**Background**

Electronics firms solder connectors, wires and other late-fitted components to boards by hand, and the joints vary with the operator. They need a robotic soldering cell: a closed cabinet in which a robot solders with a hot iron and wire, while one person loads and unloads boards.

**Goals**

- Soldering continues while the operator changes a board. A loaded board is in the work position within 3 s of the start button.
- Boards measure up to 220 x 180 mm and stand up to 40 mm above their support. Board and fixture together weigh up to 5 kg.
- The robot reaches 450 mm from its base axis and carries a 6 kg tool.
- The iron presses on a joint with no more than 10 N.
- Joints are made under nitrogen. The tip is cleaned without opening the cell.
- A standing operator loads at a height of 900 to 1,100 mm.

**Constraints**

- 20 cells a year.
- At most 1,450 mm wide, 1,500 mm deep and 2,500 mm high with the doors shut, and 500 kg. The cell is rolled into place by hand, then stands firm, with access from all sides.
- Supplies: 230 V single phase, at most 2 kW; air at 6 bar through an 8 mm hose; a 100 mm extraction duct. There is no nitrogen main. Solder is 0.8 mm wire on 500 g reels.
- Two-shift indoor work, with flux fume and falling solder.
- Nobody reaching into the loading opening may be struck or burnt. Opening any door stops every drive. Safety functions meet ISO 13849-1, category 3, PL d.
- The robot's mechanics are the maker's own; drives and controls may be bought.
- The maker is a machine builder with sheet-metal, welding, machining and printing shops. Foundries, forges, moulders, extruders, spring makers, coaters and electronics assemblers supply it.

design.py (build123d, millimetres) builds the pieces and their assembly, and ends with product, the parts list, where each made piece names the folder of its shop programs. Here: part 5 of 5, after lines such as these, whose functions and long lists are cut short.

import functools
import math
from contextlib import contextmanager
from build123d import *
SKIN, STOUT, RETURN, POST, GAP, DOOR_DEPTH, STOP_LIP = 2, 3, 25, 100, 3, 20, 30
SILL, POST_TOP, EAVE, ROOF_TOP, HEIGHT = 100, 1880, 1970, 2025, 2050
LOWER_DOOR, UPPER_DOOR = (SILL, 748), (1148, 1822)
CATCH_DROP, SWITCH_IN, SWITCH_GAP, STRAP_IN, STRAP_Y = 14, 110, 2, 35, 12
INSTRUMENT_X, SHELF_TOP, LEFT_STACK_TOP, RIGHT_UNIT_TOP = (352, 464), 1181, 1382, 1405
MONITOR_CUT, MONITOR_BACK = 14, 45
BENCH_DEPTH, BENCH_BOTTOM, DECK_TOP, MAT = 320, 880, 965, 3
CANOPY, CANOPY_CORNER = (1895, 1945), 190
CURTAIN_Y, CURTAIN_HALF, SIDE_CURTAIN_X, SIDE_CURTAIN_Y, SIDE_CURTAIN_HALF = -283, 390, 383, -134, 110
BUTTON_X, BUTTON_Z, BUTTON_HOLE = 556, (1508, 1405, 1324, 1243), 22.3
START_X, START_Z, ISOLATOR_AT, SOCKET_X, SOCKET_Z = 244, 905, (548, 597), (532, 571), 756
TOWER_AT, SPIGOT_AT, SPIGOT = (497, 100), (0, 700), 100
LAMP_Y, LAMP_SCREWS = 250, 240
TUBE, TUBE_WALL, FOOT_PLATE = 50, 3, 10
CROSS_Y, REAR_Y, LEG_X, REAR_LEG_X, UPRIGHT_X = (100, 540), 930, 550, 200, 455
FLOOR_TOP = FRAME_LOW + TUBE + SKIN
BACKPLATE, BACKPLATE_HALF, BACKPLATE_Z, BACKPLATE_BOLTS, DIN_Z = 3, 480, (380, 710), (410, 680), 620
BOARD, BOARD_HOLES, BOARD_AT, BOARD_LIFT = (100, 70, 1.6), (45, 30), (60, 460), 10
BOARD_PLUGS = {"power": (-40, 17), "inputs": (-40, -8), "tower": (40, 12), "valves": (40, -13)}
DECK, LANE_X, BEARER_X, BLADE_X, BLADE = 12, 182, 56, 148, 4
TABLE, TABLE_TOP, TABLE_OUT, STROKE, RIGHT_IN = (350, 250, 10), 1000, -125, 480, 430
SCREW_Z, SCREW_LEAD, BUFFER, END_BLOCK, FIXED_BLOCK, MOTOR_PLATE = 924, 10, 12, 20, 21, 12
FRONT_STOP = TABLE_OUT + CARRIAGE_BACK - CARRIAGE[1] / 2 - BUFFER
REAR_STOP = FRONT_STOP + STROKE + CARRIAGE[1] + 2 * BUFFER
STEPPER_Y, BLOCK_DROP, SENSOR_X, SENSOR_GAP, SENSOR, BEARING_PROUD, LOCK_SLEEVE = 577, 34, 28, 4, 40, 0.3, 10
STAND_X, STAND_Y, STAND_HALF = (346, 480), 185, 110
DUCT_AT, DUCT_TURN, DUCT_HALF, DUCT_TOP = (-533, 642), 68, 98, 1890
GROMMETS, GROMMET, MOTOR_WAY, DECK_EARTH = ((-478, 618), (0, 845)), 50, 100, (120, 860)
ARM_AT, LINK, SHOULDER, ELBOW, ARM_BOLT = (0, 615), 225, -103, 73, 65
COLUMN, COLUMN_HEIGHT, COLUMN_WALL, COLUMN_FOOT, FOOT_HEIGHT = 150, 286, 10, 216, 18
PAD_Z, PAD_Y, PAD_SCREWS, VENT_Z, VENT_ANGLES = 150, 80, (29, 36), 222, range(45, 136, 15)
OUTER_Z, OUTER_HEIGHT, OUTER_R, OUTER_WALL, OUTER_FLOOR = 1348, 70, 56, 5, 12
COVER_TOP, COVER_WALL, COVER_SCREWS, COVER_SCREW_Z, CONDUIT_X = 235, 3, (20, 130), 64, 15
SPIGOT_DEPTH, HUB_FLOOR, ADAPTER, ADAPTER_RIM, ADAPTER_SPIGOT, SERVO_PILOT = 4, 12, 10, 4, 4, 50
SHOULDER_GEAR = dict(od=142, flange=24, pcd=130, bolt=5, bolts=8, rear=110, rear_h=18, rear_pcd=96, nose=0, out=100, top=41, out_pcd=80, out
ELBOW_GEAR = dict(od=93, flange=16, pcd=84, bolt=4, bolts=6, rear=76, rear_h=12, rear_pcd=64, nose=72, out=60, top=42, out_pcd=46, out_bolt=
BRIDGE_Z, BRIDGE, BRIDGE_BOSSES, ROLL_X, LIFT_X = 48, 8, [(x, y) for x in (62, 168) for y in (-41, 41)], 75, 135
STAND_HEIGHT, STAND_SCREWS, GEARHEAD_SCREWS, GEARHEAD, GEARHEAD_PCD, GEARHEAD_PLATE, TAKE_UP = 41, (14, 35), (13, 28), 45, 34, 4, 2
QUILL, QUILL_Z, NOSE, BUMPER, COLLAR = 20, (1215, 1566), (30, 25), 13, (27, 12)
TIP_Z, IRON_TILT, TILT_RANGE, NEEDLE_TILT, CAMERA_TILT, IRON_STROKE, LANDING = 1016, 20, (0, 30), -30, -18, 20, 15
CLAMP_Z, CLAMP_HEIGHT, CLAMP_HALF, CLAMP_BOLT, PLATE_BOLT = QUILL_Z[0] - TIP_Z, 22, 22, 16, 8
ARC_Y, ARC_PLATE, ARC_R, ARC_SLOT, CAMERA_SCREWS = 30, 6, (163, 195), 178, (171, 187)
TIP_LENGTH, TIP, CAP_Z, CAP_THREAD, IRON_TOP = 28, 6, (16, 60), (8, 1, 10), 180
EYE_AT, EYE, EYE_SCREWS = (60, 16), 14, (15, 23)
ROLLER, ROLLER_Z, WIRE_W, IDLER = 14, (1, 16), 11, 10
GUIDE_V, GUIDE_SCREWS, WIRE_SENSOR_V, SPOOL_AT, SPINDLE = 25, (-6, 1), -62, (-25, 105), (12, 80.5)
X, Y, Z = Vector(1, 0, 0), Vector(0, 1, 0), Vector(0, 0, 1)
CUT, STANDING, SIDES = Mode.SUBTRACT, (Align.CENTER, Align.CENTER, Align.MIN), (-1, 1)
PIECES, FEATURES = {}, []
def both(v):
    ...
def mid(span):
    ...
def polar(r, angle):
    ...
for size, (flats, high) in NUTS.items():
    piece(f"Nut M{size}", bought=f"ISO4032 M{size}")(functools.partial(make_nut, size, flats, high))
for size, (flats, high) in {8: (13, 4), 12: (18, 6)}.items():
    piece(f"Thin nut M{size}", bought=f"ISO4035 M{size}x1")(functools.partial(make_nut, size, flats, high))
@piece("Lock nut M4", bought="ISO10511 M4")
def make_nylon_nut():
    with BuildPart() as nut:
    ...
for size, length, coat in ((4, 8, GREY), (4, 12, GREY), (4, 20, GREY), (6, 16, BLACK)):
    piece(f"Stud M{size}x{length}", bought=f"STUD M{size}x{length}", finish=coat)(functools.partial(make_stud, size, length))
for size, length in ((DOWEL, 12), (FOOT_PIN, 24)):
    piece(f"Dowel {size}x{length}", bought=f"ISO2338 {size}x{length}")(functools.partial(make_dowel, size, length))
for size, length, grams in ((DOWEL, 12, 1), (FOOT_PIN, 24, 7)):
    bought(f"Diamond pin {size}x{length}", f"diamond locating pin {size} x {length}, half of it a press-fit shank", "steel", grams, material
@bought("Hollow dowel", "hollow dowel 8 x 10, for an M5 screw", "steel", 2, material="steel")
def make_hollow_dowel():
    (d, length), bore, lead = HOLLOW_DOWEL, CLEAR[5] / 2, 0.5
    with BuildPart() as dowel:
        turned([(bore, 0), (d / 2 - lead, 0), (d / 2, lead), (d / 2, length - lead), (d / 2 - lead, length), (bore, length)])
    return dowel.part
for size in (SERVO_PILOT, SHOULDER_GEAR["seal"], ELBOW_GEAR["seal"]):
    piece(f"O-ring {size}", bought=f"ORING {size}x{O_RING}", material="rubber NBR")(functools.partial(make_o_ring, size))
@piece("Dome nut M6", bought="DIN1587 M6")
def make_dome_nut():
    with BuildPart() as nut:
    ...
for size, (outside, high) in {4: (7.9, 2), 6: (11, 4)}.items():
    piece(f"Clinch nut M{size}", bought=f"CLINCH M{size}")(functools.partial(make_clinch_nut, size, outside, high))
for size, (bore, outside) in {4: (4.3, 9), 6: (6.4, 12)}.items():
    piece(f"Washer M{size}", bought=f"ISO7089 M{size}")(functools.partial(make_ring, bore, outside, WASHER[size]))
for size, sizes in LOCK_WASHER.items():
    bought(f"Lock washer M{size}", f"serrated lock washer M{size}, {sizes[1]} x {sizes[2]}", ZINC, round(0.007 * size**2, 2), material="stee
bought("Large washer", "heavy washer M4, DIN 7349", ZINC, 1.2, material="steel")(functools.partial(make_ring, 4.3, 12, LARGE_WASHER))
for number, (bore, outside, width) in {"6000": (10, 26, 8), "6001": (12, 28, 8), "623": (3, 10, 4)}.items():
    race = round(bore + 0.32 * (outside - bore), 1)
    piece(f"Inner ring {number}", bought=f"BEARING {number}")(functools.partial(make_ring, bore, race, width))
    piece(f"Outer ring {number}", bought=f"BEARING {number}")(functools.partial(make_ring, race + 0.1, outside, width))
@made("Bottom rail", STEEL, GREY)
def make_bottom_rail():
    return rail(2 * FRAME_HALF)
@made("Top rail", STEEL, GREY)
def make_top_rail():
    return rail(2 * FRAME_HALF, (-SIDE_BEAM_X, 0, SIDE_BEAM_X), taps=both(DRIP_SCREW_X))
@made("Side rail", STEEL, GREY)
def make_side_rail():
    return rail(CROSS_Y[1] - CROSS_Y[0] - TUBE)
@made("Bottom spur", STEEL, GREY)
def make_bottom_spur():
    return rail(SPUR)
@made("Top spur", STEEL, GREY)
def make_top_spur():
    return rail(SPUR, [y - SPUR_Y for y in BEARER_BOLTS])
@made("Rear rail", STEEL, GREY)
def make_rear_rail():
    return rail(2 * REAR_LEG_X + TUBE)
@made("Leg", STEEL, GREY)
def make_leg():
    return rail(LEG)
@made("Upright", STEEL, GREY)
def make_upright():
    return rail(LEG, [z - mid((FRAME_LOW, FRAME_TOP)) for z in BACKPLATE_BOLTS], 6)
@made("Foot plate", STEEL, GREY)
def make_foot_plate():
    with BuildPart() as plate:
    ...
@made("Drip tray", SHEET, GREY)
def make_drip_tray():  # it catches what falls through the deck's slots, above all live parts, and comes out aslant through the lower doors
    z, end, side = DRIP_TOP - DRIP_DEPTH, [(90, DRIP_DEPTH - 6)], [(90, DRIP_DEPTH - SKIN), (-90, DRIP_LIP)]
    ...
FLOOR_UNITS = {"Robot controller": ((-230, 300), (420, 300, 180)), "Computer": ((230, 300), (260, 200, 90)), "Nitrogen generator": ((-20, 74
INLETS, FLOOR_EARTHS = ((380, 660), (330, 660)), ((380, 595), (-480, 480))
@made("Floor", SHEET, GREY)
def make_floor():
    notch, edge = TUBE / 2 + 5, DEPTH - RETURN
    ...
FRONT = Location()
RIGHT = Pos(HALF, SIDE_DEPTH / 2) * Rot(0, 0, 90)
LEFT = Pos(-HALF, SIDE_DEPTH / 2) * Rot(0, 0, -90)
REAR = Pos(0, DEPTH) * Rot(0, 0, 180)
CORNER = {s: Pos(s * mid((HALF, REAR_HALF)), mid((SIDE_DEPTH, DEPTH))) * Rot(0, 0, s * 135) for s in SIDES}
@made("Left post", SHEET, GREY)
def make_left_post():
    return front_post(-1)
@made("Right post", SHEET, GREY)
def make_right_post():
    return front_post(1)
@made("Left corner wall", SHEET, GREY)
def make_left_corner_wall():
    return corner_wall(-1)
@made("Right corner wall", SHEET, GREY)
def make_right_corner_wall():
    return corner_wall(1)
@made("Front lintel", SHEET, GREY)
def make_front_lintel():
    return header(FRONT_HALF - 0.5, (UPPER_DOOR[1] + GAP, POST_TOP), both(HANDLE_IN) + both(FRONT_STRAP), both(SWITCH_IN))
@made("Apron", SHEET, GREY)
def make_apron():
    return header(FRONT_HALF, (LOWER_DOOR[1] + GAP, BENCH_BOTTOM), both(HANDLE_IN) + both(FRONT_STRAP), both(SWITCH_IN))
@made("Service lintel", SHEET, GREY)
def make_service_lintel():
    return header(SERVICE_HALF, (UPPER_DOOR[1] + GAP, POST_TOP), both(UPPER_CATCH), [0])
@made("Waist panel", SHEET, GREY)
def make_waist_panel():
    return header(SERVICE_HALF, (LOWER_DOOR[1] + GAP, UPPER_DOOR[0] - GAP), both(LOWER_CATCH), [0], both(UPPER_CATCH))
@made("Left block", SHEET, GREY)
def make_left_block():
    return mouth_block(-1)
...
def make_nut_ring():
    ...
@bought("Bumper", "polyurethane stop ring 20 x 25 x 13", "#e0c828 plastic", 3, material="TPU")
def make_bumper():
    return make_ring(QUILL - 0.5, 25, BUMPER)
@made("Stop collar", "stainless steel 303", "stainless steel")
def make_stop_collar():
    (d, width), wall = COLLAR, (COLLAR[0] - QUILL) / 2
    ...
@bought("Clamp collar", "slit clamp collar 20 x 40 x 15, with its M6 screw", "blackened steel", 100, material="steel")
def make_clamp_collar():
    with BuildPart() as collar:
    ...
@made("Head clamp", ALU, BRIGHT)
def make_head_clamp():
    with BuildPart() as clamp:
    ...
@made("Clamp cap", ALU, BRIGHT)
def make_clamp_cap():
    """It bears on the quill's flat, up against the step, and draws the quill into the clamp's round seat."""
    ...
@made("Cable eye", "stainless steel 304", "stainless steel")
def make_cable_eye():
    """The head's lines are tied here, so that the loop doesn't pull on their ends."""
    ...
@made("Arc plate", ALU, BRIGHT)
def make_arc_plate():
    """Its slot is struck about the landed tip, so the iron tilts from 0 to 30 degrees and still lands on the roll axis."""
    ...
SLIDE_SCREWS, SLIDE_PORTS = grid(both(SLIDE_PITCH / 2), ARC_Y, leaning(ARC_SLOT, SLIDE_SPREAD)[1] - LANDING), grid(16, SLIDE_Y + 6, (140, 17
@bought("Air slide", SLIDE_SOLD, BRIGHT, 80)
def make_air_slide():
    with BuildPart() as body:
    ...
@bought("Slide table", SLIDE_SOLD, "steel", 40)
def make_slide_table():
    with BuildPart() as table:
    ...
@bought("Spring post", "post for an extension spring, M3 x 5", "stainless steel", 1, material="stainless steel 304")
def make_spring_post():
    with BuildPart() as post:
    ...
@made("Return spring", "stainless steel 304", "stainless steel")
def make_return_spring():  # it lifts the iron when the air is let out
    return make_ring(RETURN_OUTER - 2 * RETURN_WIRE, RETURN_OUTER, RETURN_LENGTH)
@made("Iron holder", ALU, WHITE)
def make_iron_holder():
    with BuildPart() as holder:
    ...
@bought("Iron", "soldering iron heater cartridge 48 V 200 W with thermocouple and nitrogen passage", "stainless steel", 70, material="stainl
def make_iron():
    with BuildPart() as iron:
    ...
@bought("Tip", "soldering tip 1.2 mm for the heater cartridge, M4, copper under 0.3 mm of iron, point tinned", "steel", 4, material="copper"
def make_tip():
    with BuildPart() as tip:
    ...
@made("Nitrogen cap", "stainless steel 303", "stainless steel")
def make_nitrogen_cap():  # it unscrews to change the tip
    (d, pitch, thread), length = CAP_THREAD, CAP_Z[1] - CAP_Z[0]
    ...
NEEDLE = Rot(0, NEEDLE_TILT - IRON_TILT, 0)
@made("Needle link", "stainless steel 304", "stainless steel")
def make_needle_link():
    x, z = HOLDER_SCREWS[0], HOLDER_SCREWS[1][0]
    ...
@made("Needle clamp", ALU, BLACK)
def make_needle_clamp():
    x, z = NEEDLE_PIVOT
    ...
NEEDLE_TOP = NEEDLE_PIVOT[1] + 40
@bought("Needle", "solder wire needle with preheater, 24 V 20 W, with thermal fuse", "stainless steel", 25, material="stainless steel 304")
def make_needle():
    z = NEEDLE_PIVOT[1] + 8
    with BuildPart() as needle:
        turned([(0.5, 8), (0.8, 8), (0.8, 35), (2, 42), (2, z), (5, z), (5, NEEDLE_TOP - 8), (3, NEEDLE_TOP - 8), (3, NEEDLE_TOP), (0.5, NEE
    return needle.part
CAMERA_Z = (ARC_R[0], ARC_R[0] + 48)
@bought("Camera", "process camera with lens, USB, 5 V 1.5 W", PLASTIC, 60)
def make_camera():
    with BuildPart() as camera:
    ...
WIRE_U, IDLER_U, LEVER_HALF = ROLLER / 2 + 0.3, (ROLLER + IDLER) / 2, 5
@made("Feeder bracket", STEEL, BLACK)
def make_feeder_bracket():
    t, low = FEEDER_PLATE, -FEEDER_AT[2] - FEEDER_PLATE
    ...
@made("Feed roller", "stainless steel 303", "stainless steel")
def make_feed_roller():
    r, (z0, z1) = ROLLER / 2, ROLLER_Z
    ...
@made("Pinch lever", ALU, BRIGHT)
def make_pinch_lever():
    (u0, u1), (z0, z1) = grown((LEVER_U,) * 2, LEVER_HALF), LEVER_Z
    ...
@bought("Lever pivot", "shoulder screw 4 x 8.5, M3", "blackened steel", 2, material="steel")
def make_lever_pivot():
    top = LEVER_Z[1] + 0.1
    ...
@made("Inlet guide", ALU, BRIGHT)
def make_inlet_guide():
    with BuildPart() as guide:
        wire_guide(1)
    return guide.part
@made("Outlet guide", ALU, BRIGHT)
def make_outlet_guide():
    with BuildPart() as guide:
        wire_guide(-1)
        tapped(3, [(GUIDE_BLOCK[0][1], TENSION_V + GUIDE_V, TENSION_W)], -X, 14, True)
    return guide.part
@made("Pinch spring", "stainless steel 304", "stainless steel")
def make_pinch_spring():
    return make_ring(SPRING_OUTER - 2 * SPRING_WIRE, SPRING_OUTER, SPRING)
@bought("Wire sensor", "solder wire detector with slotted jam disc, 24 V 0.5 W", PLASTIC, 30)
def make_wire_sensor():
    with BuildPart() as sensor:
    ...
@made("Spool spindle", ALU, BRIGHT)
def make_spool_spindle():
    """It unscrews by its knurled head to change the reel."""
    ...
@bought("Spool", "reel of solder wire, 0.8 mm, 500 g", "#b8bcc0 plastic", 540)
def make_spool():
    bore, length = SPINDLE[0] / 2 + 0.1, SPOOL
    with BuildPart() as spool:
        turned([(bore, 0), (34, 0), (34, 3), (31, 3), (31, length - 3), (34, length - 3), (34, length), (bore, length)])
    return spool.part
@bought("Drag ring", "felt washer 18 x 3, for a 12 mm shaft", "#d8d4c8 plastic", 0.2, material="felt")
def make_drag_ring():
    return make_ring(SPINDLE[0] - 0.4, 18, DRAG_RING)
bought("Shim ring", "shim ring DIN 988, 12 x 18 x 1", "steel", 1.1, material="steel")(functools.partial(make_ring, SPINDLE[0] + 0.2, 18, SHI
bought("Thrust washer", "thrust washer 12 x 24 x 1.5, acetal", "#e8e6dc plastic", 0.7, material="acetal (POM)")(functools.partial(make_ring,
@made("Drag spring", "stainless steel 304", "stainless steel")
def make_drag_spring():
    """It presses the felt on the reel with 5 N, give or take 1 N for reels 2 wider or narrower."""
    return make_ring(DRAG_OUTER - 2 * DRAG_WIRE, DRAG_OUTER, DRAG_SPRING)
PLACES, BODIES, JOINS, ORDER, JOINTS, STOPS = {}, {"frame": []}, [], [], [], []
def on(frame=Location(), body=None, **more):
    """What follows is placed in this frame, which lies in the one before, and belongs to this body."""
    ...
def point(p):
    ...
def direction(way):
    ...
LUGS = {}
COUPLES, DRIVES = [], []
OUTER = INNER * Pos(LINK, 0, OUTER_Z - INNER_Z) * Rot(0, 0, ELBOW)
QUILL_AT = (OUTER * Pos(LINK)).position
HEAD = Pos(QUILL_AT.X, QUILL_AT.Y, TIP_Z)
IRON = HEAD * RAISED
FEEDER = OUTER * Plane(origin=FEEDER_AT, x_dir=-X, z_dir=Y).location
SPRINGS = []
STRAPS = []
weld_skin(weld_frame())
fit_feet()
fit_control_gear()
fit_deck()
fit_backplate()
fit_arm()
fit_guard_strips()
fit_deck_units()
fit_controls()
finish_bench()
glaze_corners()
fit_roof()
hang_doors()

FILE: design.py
# ---------------------------------------------------------------- cables
# They are tied to frame and posts, and end in keyed plugs or finger-safe terminals; ties and the plugs' loose halves aren't drawn
# 230 V 16 A: mains inlet > isolator > breaker with RCD > terminals > both supplies; > arm contactor > the robot controller's motor supply (4.6 A);
#   > two process contactors in series > iron controller (heater and feeder), preheat and flow controllers.
# Earth: mains inlet > its own stud in the welded body; a second stud > the earth terminals > all mains units, deck and roof; a strap to each door.
# 48 V 5 A: stepper supply > shuttle contactor > two stepper drivers (4.2 A peak) > shuttle motors (3 A).
# 24 V 10 A: control supply > fuse terminals > PLC (2 A), safety relay and its curtains (3.15 A), the robot controller's logic (3.15 A), driver board (1 A), computer and monitor (4 A), lamp (1 A);
#   > the process contactors' third poles (2 A) > a PLC output > brush cleaner.
# Robot controller > motor cable (12 mm: 16 cores of 0.75 mm2 and the brakes' pair) and shielded encoder cable (12 mm: 12 pairs) > connector box > shoulder motor (400 W, 8 A peak) and its encoder;
#   > conduit (it swivels in both glands, and its cables are made for torsion) > elbow (200 W), lift and roll motors (100 W, with 24 V brakes), each with a power lead (6 mm) and an encoder lead (5 mm).
# Loom > connector box > conduit > eight lines: from the iron controller the heater (48 V 4.2 A) with its thermocouple, the feed motor (24 V 1.2 A) and the wire sensor;
#   from the preheat controller the needle (24 V 0.8 A); from the computer the camera (5 V); two air hoses; nitrogen.
# Safety relay, inputs, each on two channels: emergency stop; the upper and the lower chain of guard switches; the three curtains' receivers, in cascade.
#   The lowest button on the right post is its reset; the mirror contacts of all four contactors and the dump valve's monitor come back in the coils' cables, and bar a reset if one has stuck.
# Emergency stop or an open door > every drive, by two ways each: the robot controller's safe stop input, which brakes the arm, and 0.5 s later the arm contactor (the brakes hold the quill);
#   safe torque off and the shuttle contactor; both process contactors (feeder, heaters, brush); both channels of the dump valve (blow-off and air slide, whose spring lifts the iron).
# Signals: safety relay (state), four lane sensors, the other buttons, tip calibrator, preheat and flow alarms > PLC inputs. PLC outputs > stepper drivers (pulse, direction), and > driver board > three tower lamps and three valves.
#   Robot controller <> PLC (lane ready, lane done, valves); robot controller <> iron controller (condition number and feed start; ready, done, jam, wire end, heater fault).
#   Computer <> robot controller and <> PLC by Ethernet (programs, teaching, the camera's corrections, faults).
# Air, 6 bar: inlet > regulator with lockable shut-off > dump valve > valve block > air slide, air cleaner and nitrogen generator > flow controller > iron.
CABLES = []
RUBBER, SLEEVE, AIR, EARTH, SAFETY = "black rubber", "#8e9094 plastic", "blue plastic", "green and yellow plastic", "#d8c020 plastic"
GEAR_FACE, BUTTON_BACK, MOTOR_LEADS = CROSS_Y[1] - TUBE / 2 - BACKPLATE, BUTTON_DEPTH - LEGEND, (6, 5)
LEAD_LOOP, LEAD_LOOP_AT = 28, (-8, 180)  # radius and centre of the motor leads' upright loops, over the elbow motor


def at(p, way=None, body="frame", frame=Location()):
    """A point of a cable, with its direction if that is set."""
    with on(frame):
        return (body, point(p), direction(way.normalized()) if way else None)


def cable(d, finish, *points):
    points = [p if isinstance(p[0], str) else at(p) for p in points]
    spots, through = [Vector(p[1]) for p in points], []
    for k, (body, p, way) in enumerate(points):
        legs = [(b - a).normalized() for a, b in zip(spots[max(k - 1, 0):k + 1], spots[max(k - 1, 0) + 1:k + 2])]
        through.append([body, p, way or [round(v, 4) for v in sum(legs, Vector()).normalized()]])
    CABLES.append({"d": d, "finish": finish, "through": through})


def back(points):
    return [(p[0], p[1], [-v for v in p[2]] if p[2] else None) if isinstance(p[0], str) else p for p in reversed(points)]


def terminal(name, side, dx=0):
    """Out of the top (1) or bottom terminals of a unit on the rail, and forward."""
    x, _, height = DIN_GEAR[name][:3]
    z = DIN_Z + side * height / 2
    return [at((x + dx, GEAR_FACE - 20, z), Z * side), at((x + dx, GEAR_FACE - 45, DIN_Z + side * (88 if side < 0 else 95)), -Y)]


def link(d, finish, a, b):
    """From one set of terminals to another, in a bow in front of them."""
    (x0, _, z0), (x1, _, z1) = a[-1][1], b[-1][1]
    cable(d, finish, *a, (mid((x0, x1)), GEAR_FACE - 150, mid((z0, z1))), *back(b))


def fuse(k):
    """Out of a fuse terminal, counted from the left."""
    return terminal("Fuse terminals", -1, 6 * (k - 3))


def socket(name, k):
    (x, y), (w, d, h) = FLOOR_UNITS[name]
    x, y, z = x + w / 2 - 30 - 30 * k, y - d / 2 - 8, FLOOR_TOP + h - 32
    return [at((x, y, z), -Y), at((x, y - 45, z + 50), Z)]


def driver(k, dz):
    return [at((DRIVER_X[k], GEAR_FACE - 88, GEAR_Z + dz), -Y)]


def board(plug):
    u, v = BOARD_PLUGS[plug]
    return [at((BOARD_AT[0] + u, GEAR_FACE - BOARD_LIFT - BOARD[2], BOARD_AT[1] + v), -Y)]


def valve(k):
    return [at((VALVE_X + 24 * k, GEAR_FACE - 50, GEAR_Z), -Y)]


def dump_valve(side):
    """Out of its left (-1) or right air port."""
    return [at((DUMP_X + 36 * side, GEAR_FACE - 24, GEAR_Z), X * side)]


def unit_back(side, dx, z):
    """Into the back of an instrument."""
    return at((side * mid(INSTRUMENT_X) + dx, STAND_Y + UNIT_BACK, z), -Y)


def post_way(side, dx=0):
    """From behind a front post, down past the deck and back to the control gear."""
    return [at((side * (540 + dx), 47, 1000), -Z), at((side * (535 + dx), 52, 850), -Z), (side * 480, 56, 790), (side * 400, 200, 770)]


def corner_way(side, dy=0):
    """From the control gear, over the backplate and up between deck and side wall."""
    return [(side * 330, 440, 770), at((side * 370, 540, 775), Y), (side * 480, 600 + dy, 800), at((side * 586, 595 + dy, 920), Z), at((side * 586, 595 + dy, 1000), Z)]


def bench_way(side, dz=0):
    """From the control gear, up beside the drip tray and forward under the deck into the bench."""
    return [(side * 340, 400, 770), at((side * 388, 330, 800), Z - Y), at((side * 388, 200, 905 + dz), -Y), at((side * 352, 20, 905 + dz), -Y), at((side * 352, -120, 905 + dz), -Y)]


def riser(dy):
    """On up the rear left corner, behind the duct cover, into the roof."""
    return [*corner_way(-1, dy), at((-584, 595 + dy, DUCT_TOP), Z), (-540, 560 + dy, 1945)]


def arm_way(k):
    """From the pedestal up through the deck, and forward into an inlet of the connector box, counted from below."""
    x, y, z, pad = GROMMETS[1][0], GROMMETS[1][1] + (LOOM + 1) * (k - 1), DECK_TOP + PAD_Z + BOX_INLETS[k], ARM_AT[1] + PAD_Y
    return [at((x, y, 760), Z), at((x, y, z - 45), Z), at((x, pad + BOX_DEPTH + GLAND_HEIGHT, z), -Y), at((x, pad + BOX_DEPTH - GLAND_THREAD, z), -Y), at((x, pad + BOX_GLAND_Y - 16, DECK_TOP + PAD_Z), -Y - Z * (2 * k - 2))]


def in_link(p, way=None):
    return at(p, way, "outer link", OUTER)


def wire_power():
    x, y = INLETS[0]
    cable(9, RUBBER, at((x, y, FLOOR_TOP + 9), Z), at((x, y, 220), Z), at((502, 570, 330), -Y), at((502, 300, 380), -Y), (500, 110, 520), at((ISOLATOR_AT[0] - 20, 40, ISOLATOR_AT[1] - 12), X))
    cable(7, RUBBER, at((ISOLATOR_AT[0] - 20, 40, ISOLATOR_AT[1] + 12), -X), (480, 100, 650), (380, 330, 720), *back(terminal("Breaker", 1)))
    for d, a, b in [(6, ("Breaker", -1), ("Terminals", -1, 40)), (5, ("Terminals", 1, -40), ("Control supply", 1)), (5, ("Terminals", 1, -25), ("Stepper supply", 1)), (6, ("Terminals", 1, -10), ("Arm contactor", 1)),
                    (5, ("Stepper supply", -1), ("Shuttle contactor", -1)), (7, ("Control supply", 1, -20), ("Fuse terminals", 1)),
                    (6, ("Terminals", 1, 5), ("Process contactor", 1, 12)), (6, ("Process contactor", -1), ("Process contactor", -1, SECOND_CONTACTOR)),
                    (3, ("Process contactor", 1, SECOND_CONTACTOR - 6), ("PLC", 1, 60))]:
        link(d, SLEEVE, terminal(*a), terminal(*b))
    cable(8, RUBBER, *terminal("Arm contactor", -1), (-45, 250, 480), *back(socket("Robot controller", 0)))
    link(4, SLEEVE, fuse(0), terminal("PLC", -1, 55))
    link(4, SLEEVE, fuse(1), terminal("Safety relay", -1, 18))
    cable(4, SLEEVE, *fuse(2), (-150, 230, 440), *back(socket("Robot controller", 7)))
    link(4, SLEEVE, fuse(3), board("power"))
    cable(5, SLEEVE, *fuse(4), (220, 270, 420), *back(socket("Computer", 0)))
    link(3, SLEEVE, fuse(6), terminal("Process contactor", 1))
    link(4, SLEEVE, terminal("PLC", -1, 25), board("inputs"))
    link(3, SLEEVE, board("valves"), valve(-1))
    for side, z in ((1, 1290), (-1, 1330)):
        way = [*corner_way(1, -12), (545, 585, 1110)] if side > 0 else [*corner_way(-1)[:2], *(at((GROMMETS[0][0], GROMMETS[0][1] - 14, h), Z) for h in (860, 1020))]
        cable(6, RUBBER, *terminal("Process contactor", 1, SECOND_CONTACTOR + 10 + 5 * side), *way, (side * 470, 450, z - 30), unit_back(side, 0, z))


def wire_safety():
    relay = functools.partial(terminal, "Safety relay")
    cable(5, SAFETY, at((BUTTON_X, 38.5, BUTTON_Z[0]), Y), (BUTTON_X + 12, 85, BUTTON_Z[0] - 60), (BUTTON_X + 15, 85, 1200), *post_way(1, 12), *back(relay(1, -20)))
    cable(4, SAFETY, at((BUTTON_X, BUTTON_BACK, BUTTON_Z[-1]), Y), (BUTTON_X + 20, 55, BUTTON_Z[-1] - 40), *post_way(1, 20), *back(relay(1, -15)))  # reset
    inward, high = [X, Y, Y, -X, -Y], mid((UPPER_DOOR[1], POST_TOP))
    # From the upper right side door to the rear one the chain is tied to lintels and corner wall, outside the conduit's sweep
    by_walls = [at((520, 355, 1820), Y), at((568, 520, high), Y), *(at((x, 6, high), X, frame=CORNER[1]) for x in both(180)), at((170, 948, high), -X), at((35, 900, 1820), -X)]
    for zs, feed, sag in ((UPPER_DOOR, [*relay(1, -5), *riser(24), (-480, 400, 1880)], 40), (LOWER_DOOR, [*relay(1, -10), (-300, 340, 750)], -30)):
        tails = [Plane(face).from_local_coords((x, SKIN + SWITCH_GAP + SWITCH_LENGTH, zs[1] - CATCH_DROP)) for face, x in ((LEFT, 0), (FRONT, -SWITCH_IN), (FRONT, SWITCH_IN), (RIGHT, 0), (REAR, 0))]
        cable(4, SAFETY, *feed, at(tails[0], -X))
        for k in range(len(tails) - 1):
            a, b = tails[k] + inward[k] * 70, tails[k + 1] + inward[k + 1] * 70
            way = by_walls if zs == UPPER_DOOR and inward[k] == -X else [tuple((a + b) / 2 - Z * sag)]
            cable(4, SAFETY, at(tails[k], inward[k]), *way, at(tails[k + 1], -inward[k + 1]))
    z = mid(CANOPY)
    cable(5, SAFETY, *relay(1, 0), *riser(16), (-150, 200, 1935), at((0, 20, z), -Y), at((0, CURTAIN_Y + 10, z), -Y))  # receivers
    for k, side in enumerate(SIDES):
        cable(4, SAFETY, at((side * 300, CURTAIN_Y + 10, z), Y), at((side * (SIDE_CURTAIN_X - 10), -200, z), X * side))
        cable(4, SAFETY, *relay(1, 5 + 5 * k), *bench_way(side, 30)[:-1], at((side * (SIDE_CURTAIN_X - 10), -50, 942), X * side - Y))  # emitters
        link(4, SAFETY, relay(-1, -20 + 5 * k), driver(k, -15))  # safe torque off
        link(4, SAFETY, relay(-1, 2 + 5 * k), terminal("Process contactor", -1, SECOND_CONTACTOR * k - 15))
        link(4, SAFETY, relay(1, 20 - 5 * k), terminal(("Arm contactor", "Shuttle contactor")[k], 1, -15))
    cable(4, SAFETY, at((SIDE_CURTAIN_X, SIDE_CURTAIN_Y - SIDE_CURTAIN_HALF, 942), -Y), at((SIDE_CURTAIN_X - 3, CURTAIN_Y + 10, 942), -Y))
    cable(5, SAFETY, *relay(-1, -4), (-150, 260, 490), *back(socket("Robot controller", 4)))
    link(4, SAFETY, relay(-1, 12), [at((DUMP_X - 17, GEAR_FACE - 38, GEAR_Z + 40), -Y)])
    link(4, SLEEVE, relay(-1, -10), terminal("PLC", -1, 10))

def wire_signals():
    cable(5, SLEEVE, *terminal("PLC", -1, 40), (-130, 250, 470), *back(socket("Robot controller", 1)))
    cable(6, SLEEVE, *socket("Robot controller", 5), (-150, 230, 520), (200, 320, 700), *corner_way(1, 25), (535, 610, 1080), (470, 450, 1190), unit_back(1, -25, 1215))
    cable(5, RUBBER, *socket("Computer", 3), at((100, 80, 400), -X), at((-150, 70, 410), -X), *back(socket("Robot controller", 6)))
    cable(5, RUBBER, *socket("Computer", 4), (60, 250, 450), *back(terminal("PLC", -1, -10)))
    rise = [at((GROMMETS[0][0] + 12, GROMMETS[0][1] - 10, h), Z) for h in (860, 1020)]
    cable(4, SLEEVE, *terminal("PLC", 1, -60), *corner_way(-1)[:2], *rise, (-455, 450, 1260), unit_back(-1, -25, 1300))


def wire_earth():
    x, y = INLETS[0]
    cable(3, EARTH, LUGS["inlet"], at((x, y - 35, FLOOR_TOP + 30), Z), at((x, y - 20, FLOOR_TOP + 45), Y), at((x, y - 6, FLOOR_TOP + 9), -Z))
    cable(4, EARTH, LUGS["terminals"], at((-425, FLOOR_EARTHS[1][1], 220), Z), (-425, GEAR_FACE - 70, 480), *back(terminal("Terminals", -1, -45)))
    cable(4, EARTH, LUGS["deck"], (DECK_EARTH[0], 790, 900), (DECK_EARTH[0], 700, 780), at((-200, 540, 760), -Y), (-300, 440, 770), *back(terminal("Terminals", 1, 40)))
    cable(4, EARTH, LUGS["roof"], *back(riser(-8)[:-1]), *back(terminal("Terminals", 1, 46)))
    for name, on_door, on_lip in STRAPS:
        cable(4, EARTH, LUGS[name], (name, on_door, None), on_lip, *back([LUGS[f"{name} lip"]]))


def wire_shuttles():
    for k, side in enumerate(SIDES):
        x = side * LANE_X
        link(5, RUBBER, terminal("Shuttle contactor", 1, 5 + 8 * k), driver(k, 30))
        link(3, SLEEVE, terminal("PLC", -1, -50 + 10 * k), driver(k, -30))
        cable(6, RUBBER, *driver(k, 0), (DRIVER_X[k], 370, 600), (DRIVER_X[k] / 2 + x / 2, 430, 770), at((x, 560, 780), Y), (x, 710, 860), at((x, STEPPER_Y + 76, SCREW_Z), -Y))
        z, x, tail = SCREW_Z + STOP_V, x - SENSOR_X, SENSOR + SENSOR_GAP - BUFFER
        cable(3, SLEEVE, *terminal("PLC", 1, 20 * side), *bench_way(side), (side * 320, -205, z), (x + side * 30, -210, z), at((x, FRONT_STOP - tail, z), Y))
        cable(3, SLEEVE, at((x, REAR_STOP + tail, z), Y), at((x + side * 20, 540, z), X * side), at((side * 350, 540, z), X * side), at((side * 375, 505, z), -Y), (side * 386, 465, 860), at((side * 386, 450, 800), -Z), (side * 300, 420, 765), *back(terminal("PLC", 1, 28 * side)))
        cable(4, SLEEVE, *terminal("PLC", 1, 36 * side), *bench_way(side, 8), (side * 300, -230, START_Z + 6), at((side * START_X, BUTTON_BACK - BENCH_DEPTH, START_Z), -Y))


def wire_cabinet():
    for side in SIDES:
        x, heights = side * BUTTON_X, BUTTON_Z[1:-1] if side > 0 else BUTTON_Z
        cable(6, SLEEVE, at((x, BUTTON_BACK, heights[-1]), Y), (x, 62, heights[-1] - 40), *post_way(side), *back(terminal("PLC", 1, 52 * side)))
        for upper, lower in zip(heights, heights[1:]):
            cable(4, SLEEVE, at((x, BUTTON_BACK, upper - 4), Y), at((x, 60, mid((upper, lower))), -Z), at((x, BUTTON_BACK, lower + 4), -Y))
    cable(6, RUBBER, at(placed(MONITOR_AT, [(60, MONITOR_BACK, -90)])[0], Y, "upper right door"), at((400, 85, 1575), X, "upper right door"), at((474, 45, 1530), -Z, "upper right door"), (480, 120, 1390), (520, 60, 1210), *post_way(1, -12), (330, 130, 500), *back(socket("Computer", 1)))
    for k, x in enumerate(SOCKET_X):
        cable(4, RUBBER, at((x, 40, SOCKET_Z), Y), (x - 22, 62, SOCKET_Z - 25 - 10 * k), (470, 64, 690), (330, 120, 450), *back(socket("Computer", 2)))
    cable(5, SLEEVE, *board("tower"), (60, 360, 600), (-100, 380, 760), *riser(0), (0, 400, 1960), (430, 150, 1950), at((*TOWER_AT, ROOF_TOP - 20), Z))
    cable(4, SLEEVE, *fuse(5), (40, 350, 620), (-100, 370, 750), *riser(8), (-400, 300, 1990), at((-LAMP_SCREWS - 40, LAMP_Y, ROOF_TOP - 16), X))
    for name, dx, finish, source in (("Brush cleaner", 0, SLEEVE, terminal("PLC", 1, 8)), ("Tip calibrator", 8, SLEEVE, terminal("PLC", 1, -8)), ("Air cleaner", 16, AIR, [*valve(1), (340, 370, 600)])):
        place, (w, d, h) = DECK_UNITS[name][:2]
        side = -1 if name == "Tip calibrator" else 1
        end = at((0, -side * d / 2, 25), Y * side, frame=Pos(0, 0, DECK_TOP) * place)
        cable(4, finish, *source, *corner_way(1, dx), (530, 620 + dx, 1040), *([(380, 750, 1020)] if side < 0 else []), end)


def pipe_air():
    x, y = INLETS[1]
    gx, gy = GROMMETS[0]
    regulator = Pos(0, 0, DECK_TOP) * DECK_UNITS["Air regulator"][0]
    rise = lambda dx: [at((gx + dx, gy, 800), Z), at((gx + dx, gy, 990), Z), (gx - 10 + dx, 540, 1060)]
    cable(8, AIR, at((x, y, FLOOR_TOP), Z), at((x, y, 300), Z), (0, 640, 520), *rise(-8), at((22.5, 8, 110), -X, frame=regulator))
    cable(6, AIR, at((22.5, -8, 70), X, frame=regulator), *back(rise(8)), (-380, 590, 760), at((-300, 520, 760), -Y), (0, 350, 700), (100, 420, 520), *back(dump_valve(-1)))
    cable(6, AIR, *dump_valve(1), at((VALVE_X - 38, GEAR_FACE - 16, GEAR_Z), X))
    cable(6, AIR, at((VALVE_X + 38, GEAR_FACE - 12, GEAR_Z - 10), X), (380, GEAR_FACE - 20, 400), at((360, 520, 350), Y), (300, 590, 345), at(socket("Nitrogen generator", 0)[0][1], Y))
    cable(4, AIR, *socket("Nitrogen generator", 1), (-300, 620, 640), *[at((gx, gy + 12, z), Z) for z in (800, 1000)], (-450, 480, 1200), unit_back(-1, 0, 1230))


def wire_arm():
    base = Pos(*ARM_AT, DECK_TOP)
    for k, x in enumerate((-110, -140)):  # motors, encoders
        cable(LOOM, RUBBER, *socket("Robot controller", 2 + k), (x, 200, 420), at((x, 420, 362), Y), at((x + 10, 590, 362), Y), (x + 70, 690, 520), *arm_way(k))
    cable(LOOM, SLEEVE, *arm_way(2))
    gather = lambda side: [(side * 70, 845, 700), arm_way(2)[0]]
    cable(6, SLEEVE, *back([unit_back(1, 0, 1240)]), (480, 450, 1220), (545, 572, 1100), at((586, 572, 1000), -Z), at((586, 575, 900), -Z), (400, 700, 740), *gather(1))
    for finish, z, dx in ((SLEEVE, 1305, 11), (AIR, 1210, -11)):  # preheater, nitrogen
        down = [at((GROMMETS[0][0] + dx, GROMMETS[0][1] + 10, h), -Z) for h in (1010, 840)]
        cable(LINE, finish, *back([unit_back(-1, 20, z)]), (-440, 490, z - 40), *down, (-330, 720, 720), *gather(-1))
    for dx in (-28, -20):
        x = VALVE_X + dx
        cable(LINE, AIR, at((x, GEAR_FACE - 36, GEAR_Z + 50), Z), at((x, GEAR_FACE - 36, 700), Z), at((x, 540, 765), Y), (200, 720, 700), *gather(1))
    cable(LINE, RUBBER, *socket("Computer", 2), (250, 250, 340), at((220, 520, 330), Y), (170, 650, 480), *gather(1))
    junction = arm_way(1)[-1]
    socket_x, socket_y, socket_z = MOTOR_SOCKET[0], MOTOR_SOCKET[1], MOTOR_SOCKET[2] / 2
    z = COLUMN_HEIGHT - SHOULDER_GEAR["rear_h"] - ADAPTER - SERVO_LENGTH["Shoulder"] - socket_z
    for d, s in zip(MOTOR_LEADS, SIDES):
        sag = [((4 * s, PAD_Y - 18, PAD_Z), -Y), ((4 * s, PAD_Y - 50, z - 26), -Z), ((4 * s - 25, s * socket_y + 12, z - 62), -X - Y * 0.6), ((-54, s * socket_y, z - 34), Z), ((-socket_x, s * socket_y, z), X)]
        cable(d, RUBBER, junction, *(at(p, way, frame=base) for p, way in sag))
    rise = (0, PAD_Y + BOX_GLAND_Y)
    low, high, split = at((*rise, PAD_Z + BOX_HALF[1] + 7), Z, frame=base), in_link((CONDUIT_X, 0, COVER_TOP + 7), -Z), in_link((CONDUIT_X, 0, COVER_TOP - 20), -Z)
    cable(BUNDLE, RUBBER, (*junction[:2], None), at((*rise, PAD_Z + BOX_HALF[1] - GLAND_THREAD), Z, frame=base), low)
    cable(CONDUIT, SLEEVE, low, at((*rise, 640), Z, frame=base), at((-15, 0, 850), -Y, frame=base), in_link((CONDUIT_X, 0, COVER_TOP + 70), -Z), high)
    cable(BUNDLE, RUBBER, high, split)
    # Each lead lies in a loop of 200 or more, so that the cover lifts clear before the plugs are pulled; the head's lines unplug at their ends and go with it
    feet = {"Elbow": (0, OUTER_FLOOR + ELBOW_GEAR["flange"] + ELBOW_GEAR["rear_h"] + ADAPTER, 10), "Roll": (ROLL_X, BRIDGE_TOP + GEARHEAD_PLATE + GEARHEAD, 17), "Lift": (LIFT_X, BRIDGE_TOP + STAND_HEIGHT, 24)}
    (cx, cz), r = LEAD_LOOP_AT, LEAD_LOOP
    for name, (x, foot, aside) in feet.items():
        z = foot + SERVO_LENGTH[name] + socket_z
        for d, s in zip(MOTOR_LEADS, SIDES):
            coil = [in_link((cx + u, s * aside * min(1, (k + 1) / 6.5), cz + w), X * w - Z * u + Y * (s * aside / 5 * (k < 6))) for k in range(7) for u, w in [polar(r, -45 * k)]]
            if name == "Elbow":  # on round, and into the socket from the quill's side
                coil += [in_link((CONDUIT_X, s * aside, cz + r), X), in_link((CONDUIT_X + (cz + r - z) / 2, s * aside, mid((z, cz + r))), -Z)]
            if name == "Lift":  # past the roll motor
                coil.append(in_link((ROLL_X, s * 28, 210), X))
            way = -1 if name == "Elbow" else 1
            cable(d, RUBBER, split, *coil, in_link((x - way * socket_x, s * socket_y, z), X * way))
    cable(LOOM, SLEEVE, split, in_link((68, 32, 158), X), in_link((130, 32, 158), X), in_link((USER_GLAND_X, 0, COVER_TOP - GLAND_THREAD), Z))

    def outlet(k):
        u, v = polar(LINE_PCD / 2, 45 * k)
        return [in_link((USER_GLAND_X + u, v, COVER_TOP - GLAND_THREAD), Z), in_link((USER_GLAND_X + u, v, COVER_TOP + 35), Z)]

    def loop(k):
        """The slack loop to the head, and through its eye."""
        u, v = polar(3.2, 60 * k)
        eye = [at((EYE_AT[0] + u, EYE_AT[1] + v, CLAMP_Z + CLAMP_HEIGHT + dz), -Z, "quill", HEAD) for dz in (20, -4)]
        return [*outlet(k), in_link((235 + u, 50 + v, 305), X + Y * 0.6), in_link((290 + u, 70 + v, 200), -Z), in_link((290 + u, 60 + v, 70), -Z), *eye]

    cable(LINE, RUBBER, *loop(0), at((26, 5, IRON_TOP + 6), -Z, "iron", IRON), at((7, 0, IRON_TOP - 7), -X, "iron", IRON))
    cable(LINE, AIR, *loop(5), at((0, -20, IRON_TOP + 6), -Z, "iron", IRON), at((0, -7, IRON_TOP - 7), Y, "iron", IRON))
    for k, (x, y, z) in zip((1, 2), SLIDE_PORTS):
        cable(LINE, AIR, *loop(k), at((x + 32 - 6 * k, y - 4, z + 16), -Z, "tilt", IRON), at((x + 8, y, z), -X, "tilt", IRON))
    needle, camera = IRON * NEEDLE, HEAD * Rot(0, CAMERA_TILT, 0)
    cable(LINE, RUBBER, *loop(3), at((30, -34, 212), -X, "quill", HEAD), at((-35, -28, 242), -X, "quill", HEAD), at((0, ARC_Y - 11, CAMERA_Z[1]), -Z, "quill", camera))
    cable(LINE, SLEEVE, *loop(4), at((30, -36, 202), -X, "quill", HEAD), at((-40, -28, 189), None, "quill", HEAD), at((0, -5, NEEDLE_TOP - 16), Y, "iron", needle))
    feeder = lambda p, way=None: at(p, way, "outer link", FEEDER)
    cable(LINE, RUBBER, *outlet(6), in_link((USER_GLAND_X - 5, 72, 270), -Z), feeder((0, 21, -22), -Y))
    cable(LINE, SLEEVE, *outlet(7), in_link((USER_GLAND_X + 35, 75, 270), -Z), feeder((-55, 0, -10), -Y), feeder((-35, WIRE_SENSOR_V, 12), X), feeder((WIRE_U - 10, WIRE_SENSOR_V, 12), X))
    cable(0.8, "chrome", feeder((SPOOL_AT[0] + 31.4, SPOOL_AT[1], WIRE_W), -Y), feeder((WIRE_U, GUIDE_V + 14, WIRE_W), -Y), feeder((WIRE_U, WIRE_SENSOR_V - 24, WIRE_W), -Y))
    # The wire's tube turns forward above the inner link, rises in a bow of slack for the head's roll, falls beside the other lines beyond the link's sweep, and is tied at the eye
    over_link = [in_link((190, 114, 16), X), in_link((228, 114, 54), Z), in_link((270, 104, 96), X - Y * 0.4), in_link((312, 84, 50), -Z)]
    round_head = [at((EYE_AT[0] + 16, ARC_Y + 8, CLAMP_Z + CLAMP_HEIGHT), -Z, "quill", HEAD), at((25, 65, 168), -X, "quill", HEAD), at((-60, 75, 164), -X, "quill", HEAD), at((-135, 30, 164), -Y, "quill", HEAD)]
    cable(4, "#ece6d0 plastic", feeder((WIRE_U, WIRE_SENSOR_V - 24, WIRE_W), -Y), *over_link, *round_head, at((0, 0, NEEDLE_TOP), -Z, "iron", needle))


wire_power()
wire_safety()
wire_signals()
wire_earth()
wire_shuttles()
wire_cabinet()
pipe_air()
wire_arm()

def copies(name):
    shape = PIECES[name][0]()
    return [place * shape for place in PLACES[name]]


def entry(name):
    """A piece's line in the parts list; a bought unit lists its threads."""
    make, facts = PIECES[name]
    threads = [{"male": f["kind"] == "stud", "d": f["d"], "pitch": f["pitch"], "from": list(f["at"]), "to": list(f["at"] + f["way"] * f["depth"])}
               for f in make().features if f["kind"] in ("tap", "stud")]
    return {**facts, "threads": threads} if threads and "bought" in facts else facts


if __name__ == "__main__":
    assembly = Compound(children=[
        *copies("Bottom rail"),  # Bottom rail
        *copies("Side rail"),  # Side rail
        *copies("Bottom spur"),  # Bottom spur
        *copies("Rear rail"),  # Rear rail
        *copies("Foot plate"),  # Foot plate
        *copies("Leg"),  # Leg
        *copies("Upright"),  # Upright
        *copies("Floor"),  # Floor
        *copies("Top rail"),  # Top rail
        *copies("Top spur"),  # Top spur
        *copies("Left post"),  # Left post
        *copies("Right post"),  # Right post
        *copies("Left corner wall"),  # Left corner wall
        *copies("Right corner wall"),  # Right corner wall
        *copies("Clinch nut M6"),  # Clinch nut M6
        *copies("Weld tab"),  # Weld tab
        *copies("Waist panel"),  # Waist panel
        *copies("Service lintel"),  # Service lintel
        *copies("Apron"),  # Apron
        *copies("Left block"),  # Left block
        *copies("Right block"),  # Right block
        *copies("Bench"),  # Bench
        *copies("Foot pad"),  # Foot pad
        *copies("Foot stem"),  # Foot stem
        *copies("Nut M16"),  # Nut M16
        *copies("Castor fork"),  # Castor fork
        *copies("Castor wheel"),  # Castor wheel
        *copies("Nut M12"),  # Nut M12
        *copies("Mains inlet"),  # Mains inlet
        *copies("Gland nut M20"),  # Gland nut M20
        *copies("Air inlet"),  # Air inlet
        *copies("Stud M4x8"),  # Stud M4x8
        *copies("Earth lug"),  # Earth lug
        *copies("Nut M4"),  # Nut M4
        *copies("Clinch nut M4"),  # Clinch nut M4
        *copies("Nitrogen generator"),  # Nitrogen generator
        *copies("Cap screw M4x10"),  # Cap screw M4x10
        *copies("Computer"),  # Computer
        *copies("Robot controller"),  # Robot controller
        *copies("Arm beam"),  # Arm beam
        *copies("Lock washer M8"),  # Lock washer M8
        *copies("Cap screw M8x20"),  # Cap screw M8x20
        *copies("Deck"),  # Deck
        *copies("Deck grommet"),  # Deck grommet
        *copies("Rail bearer"),  # Rail bearer
        *copies("Hollow dowel"),  # Hollow dowel
        *copies("Guide rail"),  # Guide rail
        *copies("Guide block"),  # Guide block
        *copies("Cap screw M4x16"),  # Cap screw M4x16
        *copies("Dome screw M8x25"),  # Dome screw M8x25
        *copies("Ball screw"),  # Ball screw
        *copies("Ball nut"),  # Ball nut
        *copies("Nut housing"),  # Nut housing
        *copies("Cap screw M5x20"),  # Cap screw M5x20
        *copies("Inner ring 6000"),  # Inner ring 6000
        *copies("Outer ring 6000"),  # Outer ring 6000
        *copies("Circlip"),  # Circlip
        *copies("Front bearing block"),  # Front bearing block
        *copies("Rear bearing block"),  # Rear bearing block
        *copies("Inner ring 6001"),  # Inner ring 6001
        *copies("Outer ring 6001"),  # Outer ring 6001
        *copies("Lock sleeve"),  # Lock sleeve
        *copies("Bearing retainer"),  # Bearing retainer
        *copies("Dome screw M4x12"),  # Dome screw M4x12
        *copies("Lock nut"),  # Lock nut
        *copies("Buffer"),  # Buffer
        *copies("Lane sensor"),  # Lane sensor
        *copies("Thin nut M8"),  # Thin nut M8
        *copies("Coupling"),  # Coupling
        *copies("Stepper plate"),  # Stepper plate
        *copies("Shuttle motor"),  # Shuttle motor
        *copies("Shuttle rotor"),  # Shuttle rotor
        *copies("Cap screw M5x55"),  # Cap screw M5x55
        *copies("Carriage"),  # Carriage
        *copies("Blade"),  # Blade
        *copies("Table bar"),  # Table bar
        *copies("Dowel 4x12"),  # Dowel 4x12
        *copies("Dome screw M5x16"),  # Dome screw M5x16
        *copies("Table"),  # Table
        *copies("Sunk screw M5x20"),  # Sunk screw M5x20
        *copies("Centre beam"),  # Centre beam
        *copies("Side beam"),  # Side beam
        *copies("Rear beam"),  # Rear beam
        *copies("Dowel 8x24"),  # Dowel 8x24
        *copies("Diamond pin 8x24"),  # Diamond pin 8x24
        *copies("Drip tray"),  # Drip tray
        *copies("Lock washer M4"),  # Lock washer M4
        *copies("Dome screw M4x8"),  # Dome screw M4x8
        *copies("Backplate"),  # Backplate
        *copies("DIN rail"),  # DIN rail
        *copies("Lock washer M3"),  # Lock washer M3
        *copies("Dome screw M3x6"),  # Dome screw M3x6
        *copies("Terminals"),  # Terminals
        *copies("PLC"),  # PLC
        *copies("Safety relay"),  # Safety relay
        *copies("Arm contactor"),  # Arm contactor
        *copies("Shuttle contactor"),  # Shuttle contactor
        *copies("Process contactor"),  # Process contactor
        *copies("Fuse terminals"),  # Fuse terminals
        *copies("Control supply"),  # Control supply
        *copies("Stepper supply"),  # Stepper supply
        *copies("Breaker"),  # Breaker
        *copies("Stepper driver"),  # Stepper driver
        *copies("Cap screw M3x8"),  # Cap screw M3x8
        *copies("Valve block"),  # Valve block
        *copies("Dump valve"),  # Dump valve
        *copies("Board spacer"),  # Board spacer
        *copies("Driver board"),  # Driver board
        *copies("Cap screw M3x6"),  # Cap screw M3x6
        *copies("Cap screw M6x12"),  # Cap screw M6x12
        *copies("Nut M6"),  # Nut M6
        *copies("Column"),  # Column
        *copies("Shoulder reducer"),  # Shoulder reducer
        *copies("Shoulder flexspline"),  # Shoulder flexspline
        *copies("Shoulder wave generator"),  # Shoulder wave generator
        *copies("O-ring 82"),  # O-ring 82
        *copies("Shoulder adapter"),  # Shoulder adapter
        *copies("Sunk screw M4x16"),  # Sunk screw M4x16
        *copies("O-ring 50"),  # O-ring 50
        *copies("Shoulder motor"),  # Shoulder motor
        *copies("Shoulder rotor"),  # Shoulder rotor
        *copies("Cap screw M5x14"),  # Cap screw M5x14
        *copies("Cap screw M5x16"),  # Cap screw M5x16
        *copies("Sealing cap"),  # Sealing cap
        *copies("Dome screw M5x35"),  # Dome screw M5x35
        *copies("Shoulder stop"),  # Shoulder stop
        *copies("Sunk screw M5x45"),  # Sunk screw M5x45
        *copies("Connector box"),  # Connector box
        *copies("Box sleeve"),  # Box sleeve
        *copies("Gland"),  # Gland
        *copies("Conduit gland"),  # Conduit gland
        *copies("Gland nut M32"),  # Gland nut M32
        *copies("Inner link"),  # Inner link
        *copies("Cap screw M8x12"),  # Cap screw M8x12
        *copies("Stop ring"),  # Stop ring
        *copies("Elbow stop"),  # Elbow stop
        *copies("Sunk screw M6x16"),  # Sunk screw M6x16
        *copies("Cap screw M6x25"),  # Cap screw M6x25
        *copies("Shoulder cap"),  # Shoulder cap
        *copies("Dome screw M3x8"),  # Dome screw M3x8
        *copies("Outer link"),  # Outer link
        *copies("Elbow reducer"),  # Elbow reducer
        *copies("Elbow flexspline"),  # Elbow flexspline
        *copies("Elbow wave generator"),  # Elbow wave generator
        *copies("Cap screw M4x25"),  # Cap screw M4x25
        *copies("O-ring 54"),  # O-ring 54
        *copies("Elbow adapter"),  # Elbow adapter
        *copies("Elbow motor"),  # Elbow motor
        *copies("Elbow rotor"),  # Elbow rotor
        *copies("Spline ring"),  # Spline ring
        *copies("Spline nut"),  # Spline nut
        *copies("Roll pulley"),  # Roll pulley
        *copies("Sunk screw M3x20"),  # Sunk screw M3x20
        *copies("Roll belt"),  # Roll belt
        *copies("Diamond pin 4x12"),  # Diamond pin 4x12
        *copies("Bridge"),  # Bridge
        *copies("Gearhead plate"),  # Gearhead plate
        *copies("Roll gearhead"),  # Roll gearhead
        *copies("Roll carrier"),  # Roll carrier
        *copies("Roll sun"),  # Roll sun
        *copies("Sunk screw M4x10"),  # Sunk screw M4x10
        *copies("Roll motor"),  # Roll motor
        *copies("Roll rotor"),  # Roll rotor
        *copies("Cap screw M4x14"),  # Cap screw M4x14
        *copies("Roll pinion"),  # Roll pinion
        *copies("Set screw M4x5"),  # Set screw M4x5
        *copies("Washer M4"),  # Washer M4
        *copies("Cap screw M4x12"),  # Cap screw M4x12
        *copies("Lift ring"),  # Lift ring
        *copies("Lift nut"),  # Lift nut
        *copies("Quill"),  # Quill
        *copies("Lift pulley"),  # Lift pulley
        *copies("Motor stand"),  # Motor stand
        *copies("Lift motor"),  # Lift motor
        *copies("Lift rotor"),  # Lift rotor
        *copies("Lift pinion"),  # Lift pinion
        *copies("Set screw M4x6"),  # Set screw M4x6
        *copies("Lift belt"),  # Lift belt
        *copies("Large washer"),  # Large washer
        *copies("Cap screw M4x50"),  # Cap screw M4x50
        *copies("Bumper"),  # Bumper
        *copies("Stop collar"),  # Stop collar
        *copies("Set screw M4x4"),  # Set screw M4x4
        *copies("Clamp collar"),  # Clamp collar
        *copies("Arm cover"),  # Arm cover
        *copies("Insert M4"),  # Insert M4
        *copies("Line gland"),  # Line gland
        *copies("Gland nut M25"),  # Gland nut M25
        *copies("Sunk screw M4x12"),  # Sunk screw M4x12
        *copies("Feeder bracket"),  # Feeder bracket
        *copies("Stud M6x16"),  # Stud M6x16
        *copies("Feed motor"),  # Feed motor
        *copies("Feed rotor"),  # Feed rotor
        *copies("Sunk screw M3x8"),  # Sunk screw M3x8
        *copies("Feed roller"),  # Feed roller
        *copies("Set screw M3x5"),  # Set screw M3x5
        *copies("Inlet guide"),  # Inlet guide
        *copies("Outlet guide"),  # Outlet guide
        *copies("Cap screw M3x18"),  # Cap screw M3x18
        *copies("Pinch lever"),  # Pinch lever
        *copies("Inner ring 623"),  # Inner ring 623
        *copies("Outer ring 623"),  # Outer ring 623
        *copies("Cap screw M3x12"),  # Cap screw M3x12
        *copies("Lever pivot"),  # Lever pivot
        *copies("Cap screw M3x5"),  # Cap screw M3x5
        *copies("Pinch spring"),  # Pinch spring
        *copies("Cap screw M3x40"),  # Cap screw M3x40
        *copies("Wire sensor"),  # Wire sensor
        *copies("Thrust washer"),  # Thrust washer
        *copies("Spool"),  # Spool
        *copies("Spool spindle"),  # Spool spindle
        *copies("Drag spring"),  # Drag spring
        *copies("Shim ring"),  # Shim ring
        *copies("Drag ring"),  # Drag ring
        *copies("Cap screw M5x25"),  # Cap screw M5x25
        *copies("Elbow cap"),  # Elbow cap
        *copies("Arc plate"),  # Arc plate
        *copies("Head clamp"),  # Head clamp
        *copies("Camera"),  # Camera
        *copies("Cap screw M3x10"),  # Cap screw M3x10
        *copies("Air slide"),  # Air slide
        *copies("Slide table"),  # Slide table
        *copies("Iron holder"),  # Iron holder
        *copies("Needle link"),  # Needle link
        *copies("Cap screw M3x30"),  # Cap screw M3x30
        *copies("Iron"),  # Iron
        *copies("Set screw M4x8"),  # Set screw M4x8
        *copies("Tip"),  # Tip
        *copies("Nitrogen cap"),  # Nitrogen cap
        *copies("Needle clamp"),  # Needle clamp
        *copies("Needle"),  # Needle
        *copies("Set screw M3x6"),  # Set screw M3x6
        *copies("Spring post"),  # Spring post
        *copies("Return spring"),  # Return spring
        *copies("Cable eye"),  # Cable eye
        *copies("Grommet"),  # Grommet
        *copies("Clamp cap"),  # Clamp cap
        *copies("Cap screw M5x30"),  # Cap screw M5x30
        *copies("Cap screw M10x50"),  # Cap screw M10x50
        *copies("Guard strip"),  # Guard strip
        *copies("Duct cover"),  # Duct cover
        *copies("Lock washer M5"),  # Lock washer M5
        *copies("Dome screw M5x12"),  # Dome screw M5x12
        *copies("Air cleaner"),  # Air cleaner
        *copies("Brush cleaner"),  # Brush cleaner
        *copies("Tip calibrator"),  # Tip calibrator
        *copies("Air regulator"),  # Air regulator
        *copies("Instrument stand"),  # Instrument stand
        *copies("Iron controller"),  # Iron controller
        *copies("Iron panel"),  # Iron panel
        *copies("Iron rocker"),  # Iron rocker
        *copies("Lock washer M6"),  # Lock washer M6
        *copies("Flow controller"),  # Flow controller
        *copies("Preheat controller"),  # Preheat controller
        *copies("Preheat panel"),  # Preheat panel
        *copies("Legend plate"),  # Legend plate
        *copies("Button"),  # Button
        *copies("Black lens"),  # Black lens
        *copies("Ring nut"),  # Ring nut
        *copies("Yellow lens"),  # Yellow lens
        *copies("Stop disc"),  # Stop disc
        *copies("Emergency stop"),  # Emergency stop
        *copies("Green lens"),  # Green lens
        *copies("Red lens"),  # Red lens
        *copies("USB socket"),  # USB socket
        *copies("Isolator knob"),  # Isolator knob
        *copies("Isolator"),  # Isolator
        *copies("Bench cover"),  # Bench cover
        *copies("Long emitter"),  # Long emitter
        *copies("Short emitter"),  # Short emitter
        *copies("Dome screw M4x10"),  # Dome screw M4x10
        *copies("Dome screw M6x10"),  # Dome screw M6x10
        *copies("Bench mat"),  # Bench mat
        *copies("Long tape"),  # Long tape
        *copies("Short tape"),  # Short tape
        *copies("Long strip"),  # Long strip
        *copies("Short strip"),  # Short strip
        *copies("Stud M4x12"),  # Stud M4x12
        *copies("Corner pane"),  # Corner pane
        *copies("Lock nut M4"),  # Lock nut M4
        *copies("Roof plate"),  # Roof plate
        *copies("Front eave"),  # Front eave
        *copies("Right eave"),  # Right eave
        *copies("Corner eave"),  # Corner eave
        *copies("Rear eave"),  # Rear eave
        *copies("Left eave"),  # Left eave
        *copies("Front lintel"),  # Front lintel
        *copies("Canopy"),  # Canopy
        *copies("Exhaust spigot"),  # Exhaust spigot
        *copies("Canopy lid"),  # Canopy lid
        *copies("Long receiver"),  # Long receiver
        *copies("Short receiver"),  # Short receiver
        *copies("Tower base"),  # Tower base
        *copies("Green tier"),  # Green tier
        *copies("Amber tier"),  # Amber tier
        *copies("Red tier"),  # Red tier
        *copies("Tower cap"),  # Tower cap
        *copies("Work lamp"),  # Work lamp
        *copies("Catch"),  # Catch
        *copies("Guard switch"),  # Guard switch
        *copies("Thin nut M12"),  # Thin nut M12
        *copies("Upper service door"),  # Upper service door
        *copies("Post leaf"),  # Post leaf
        *copies("Door leaf"),  # Door leaf
        *copies("Sunk screw M6x14"),  # Sunk screw M6x14
        *copies("Door stiffener"),  # Door stiffener
        *copies("Service pane"),  # Service pane
        *copies("Handle"),  # Handle
        *copies("Dome screw M6x14"),  # Dome screw M6x14
        *copies("Sunk screw M6x12"),  # Sunk screw M6x12
        *copies("Lower service door"),  # Lower service door
        *copies("Door grip"),  # Door grip
        *copies("Lower left door"),  # Lower left door
        *copies("Upper left door"),  # Upper left door
        *copies("Top pane"),  # Top pane
        *copies("Left pane"),  # Left pane
        *copies("Lower right door"),  # Lower right door
        *copies("Upper right door"),  # Upper right door
        *copies("Stud M4x20"),  # Stud M4x20
        *copies("Right pane"),  # Right pane
        *copies("Tray bar"),  # Tray bar
        *copies("Monitor"),  # Monitor
        *copies("Screen"),  # Screen
        *copies("Monitor clamp"),  # Monitor clamp
        *copies("Keyboard tray"),  # Keyboard tray
        *copies("Tray cheek"),  # Tray cheek
        *copies("Keyboard"),  # Keyboard
        *copies("Washer M6"),  # Washer M6
        *copies("Dome screw M6x25"),  # Dome screw M6x25
        *copies("Dome nut M6"),  # Dome nut M6
    ])
    product = {
        "name": "Robotic soldering cell with a SCARA arm and two shuttles",
        "yearly": 20,
        "pieces": {name: entry(name) for name in PLACES},
        "bodies": BODIES,
        "joins": JOINS,
        "joints": JOINTS,
        "stops": STOPS,
        "couples": COUPLES,
        "springs": SPRINGS,
        "drives": DRIVES,
        "tools": [{"on": "Head clamp-1", "at": [QUILL_AT.X, QUILL_AT.Y, QUILL_Z[0]], "payload_kg": 6},
                  *({"on": f"Table-{k + 1}", "at": [x, TABLE_OUT + travelled, TABLE_TOP], "payload_kg": 5} for k, (x, travelled) in enumerate(LANES.values()))],
        "tolerances": {"together": [["Carriage", "Blade"], ["Blade", "Table bar"]]},
        "cables": CABLES,
        "order": ORDER,
        "show": [{"move": {"right shuttle": STROKE - RIGHT_IN, "lift": -14}, "seconds": 0.4},
                 {"move": {"iron": LANDING}, "seconds": 0.3},
                 {"move": {"feed": 120}, "seconds": 0.5},
                 {"move": {"lift": 30, "iron": 0}, "seconds": 0.4},
                 {"move": {"shoulder": 14, "elbow": -18, "roll": 90, "left shuttle": STROKE}, "seconds": 1.9},
                 {"move": {"shoulder": 27, "elbow": -146, "roll": 120, "right shuttle": -RIGHT_IN}, "seconds": 1.9},
                 {"move": {"lift": -14, "iron": LANDING}, "seconds": 0.5},
                 {"move": {"feed": 240}, "seconds": 0.5},
                 {"move": {"lift": 30, "iron": 0}, "seconds": 0.4}],
        "carries": [{"on": [f"Table-{k}"], "newtons": 50} for k in (1, 2)],
        "spec": {"size": [1290, 1360, 2260], "grams": 450000, "volts": 230, "watts": 2000, "hot": {"Iron-1": 450, "Tip-1": 450, "Needle-1": 150}},  # only the tip end of the iron is that hot
    }
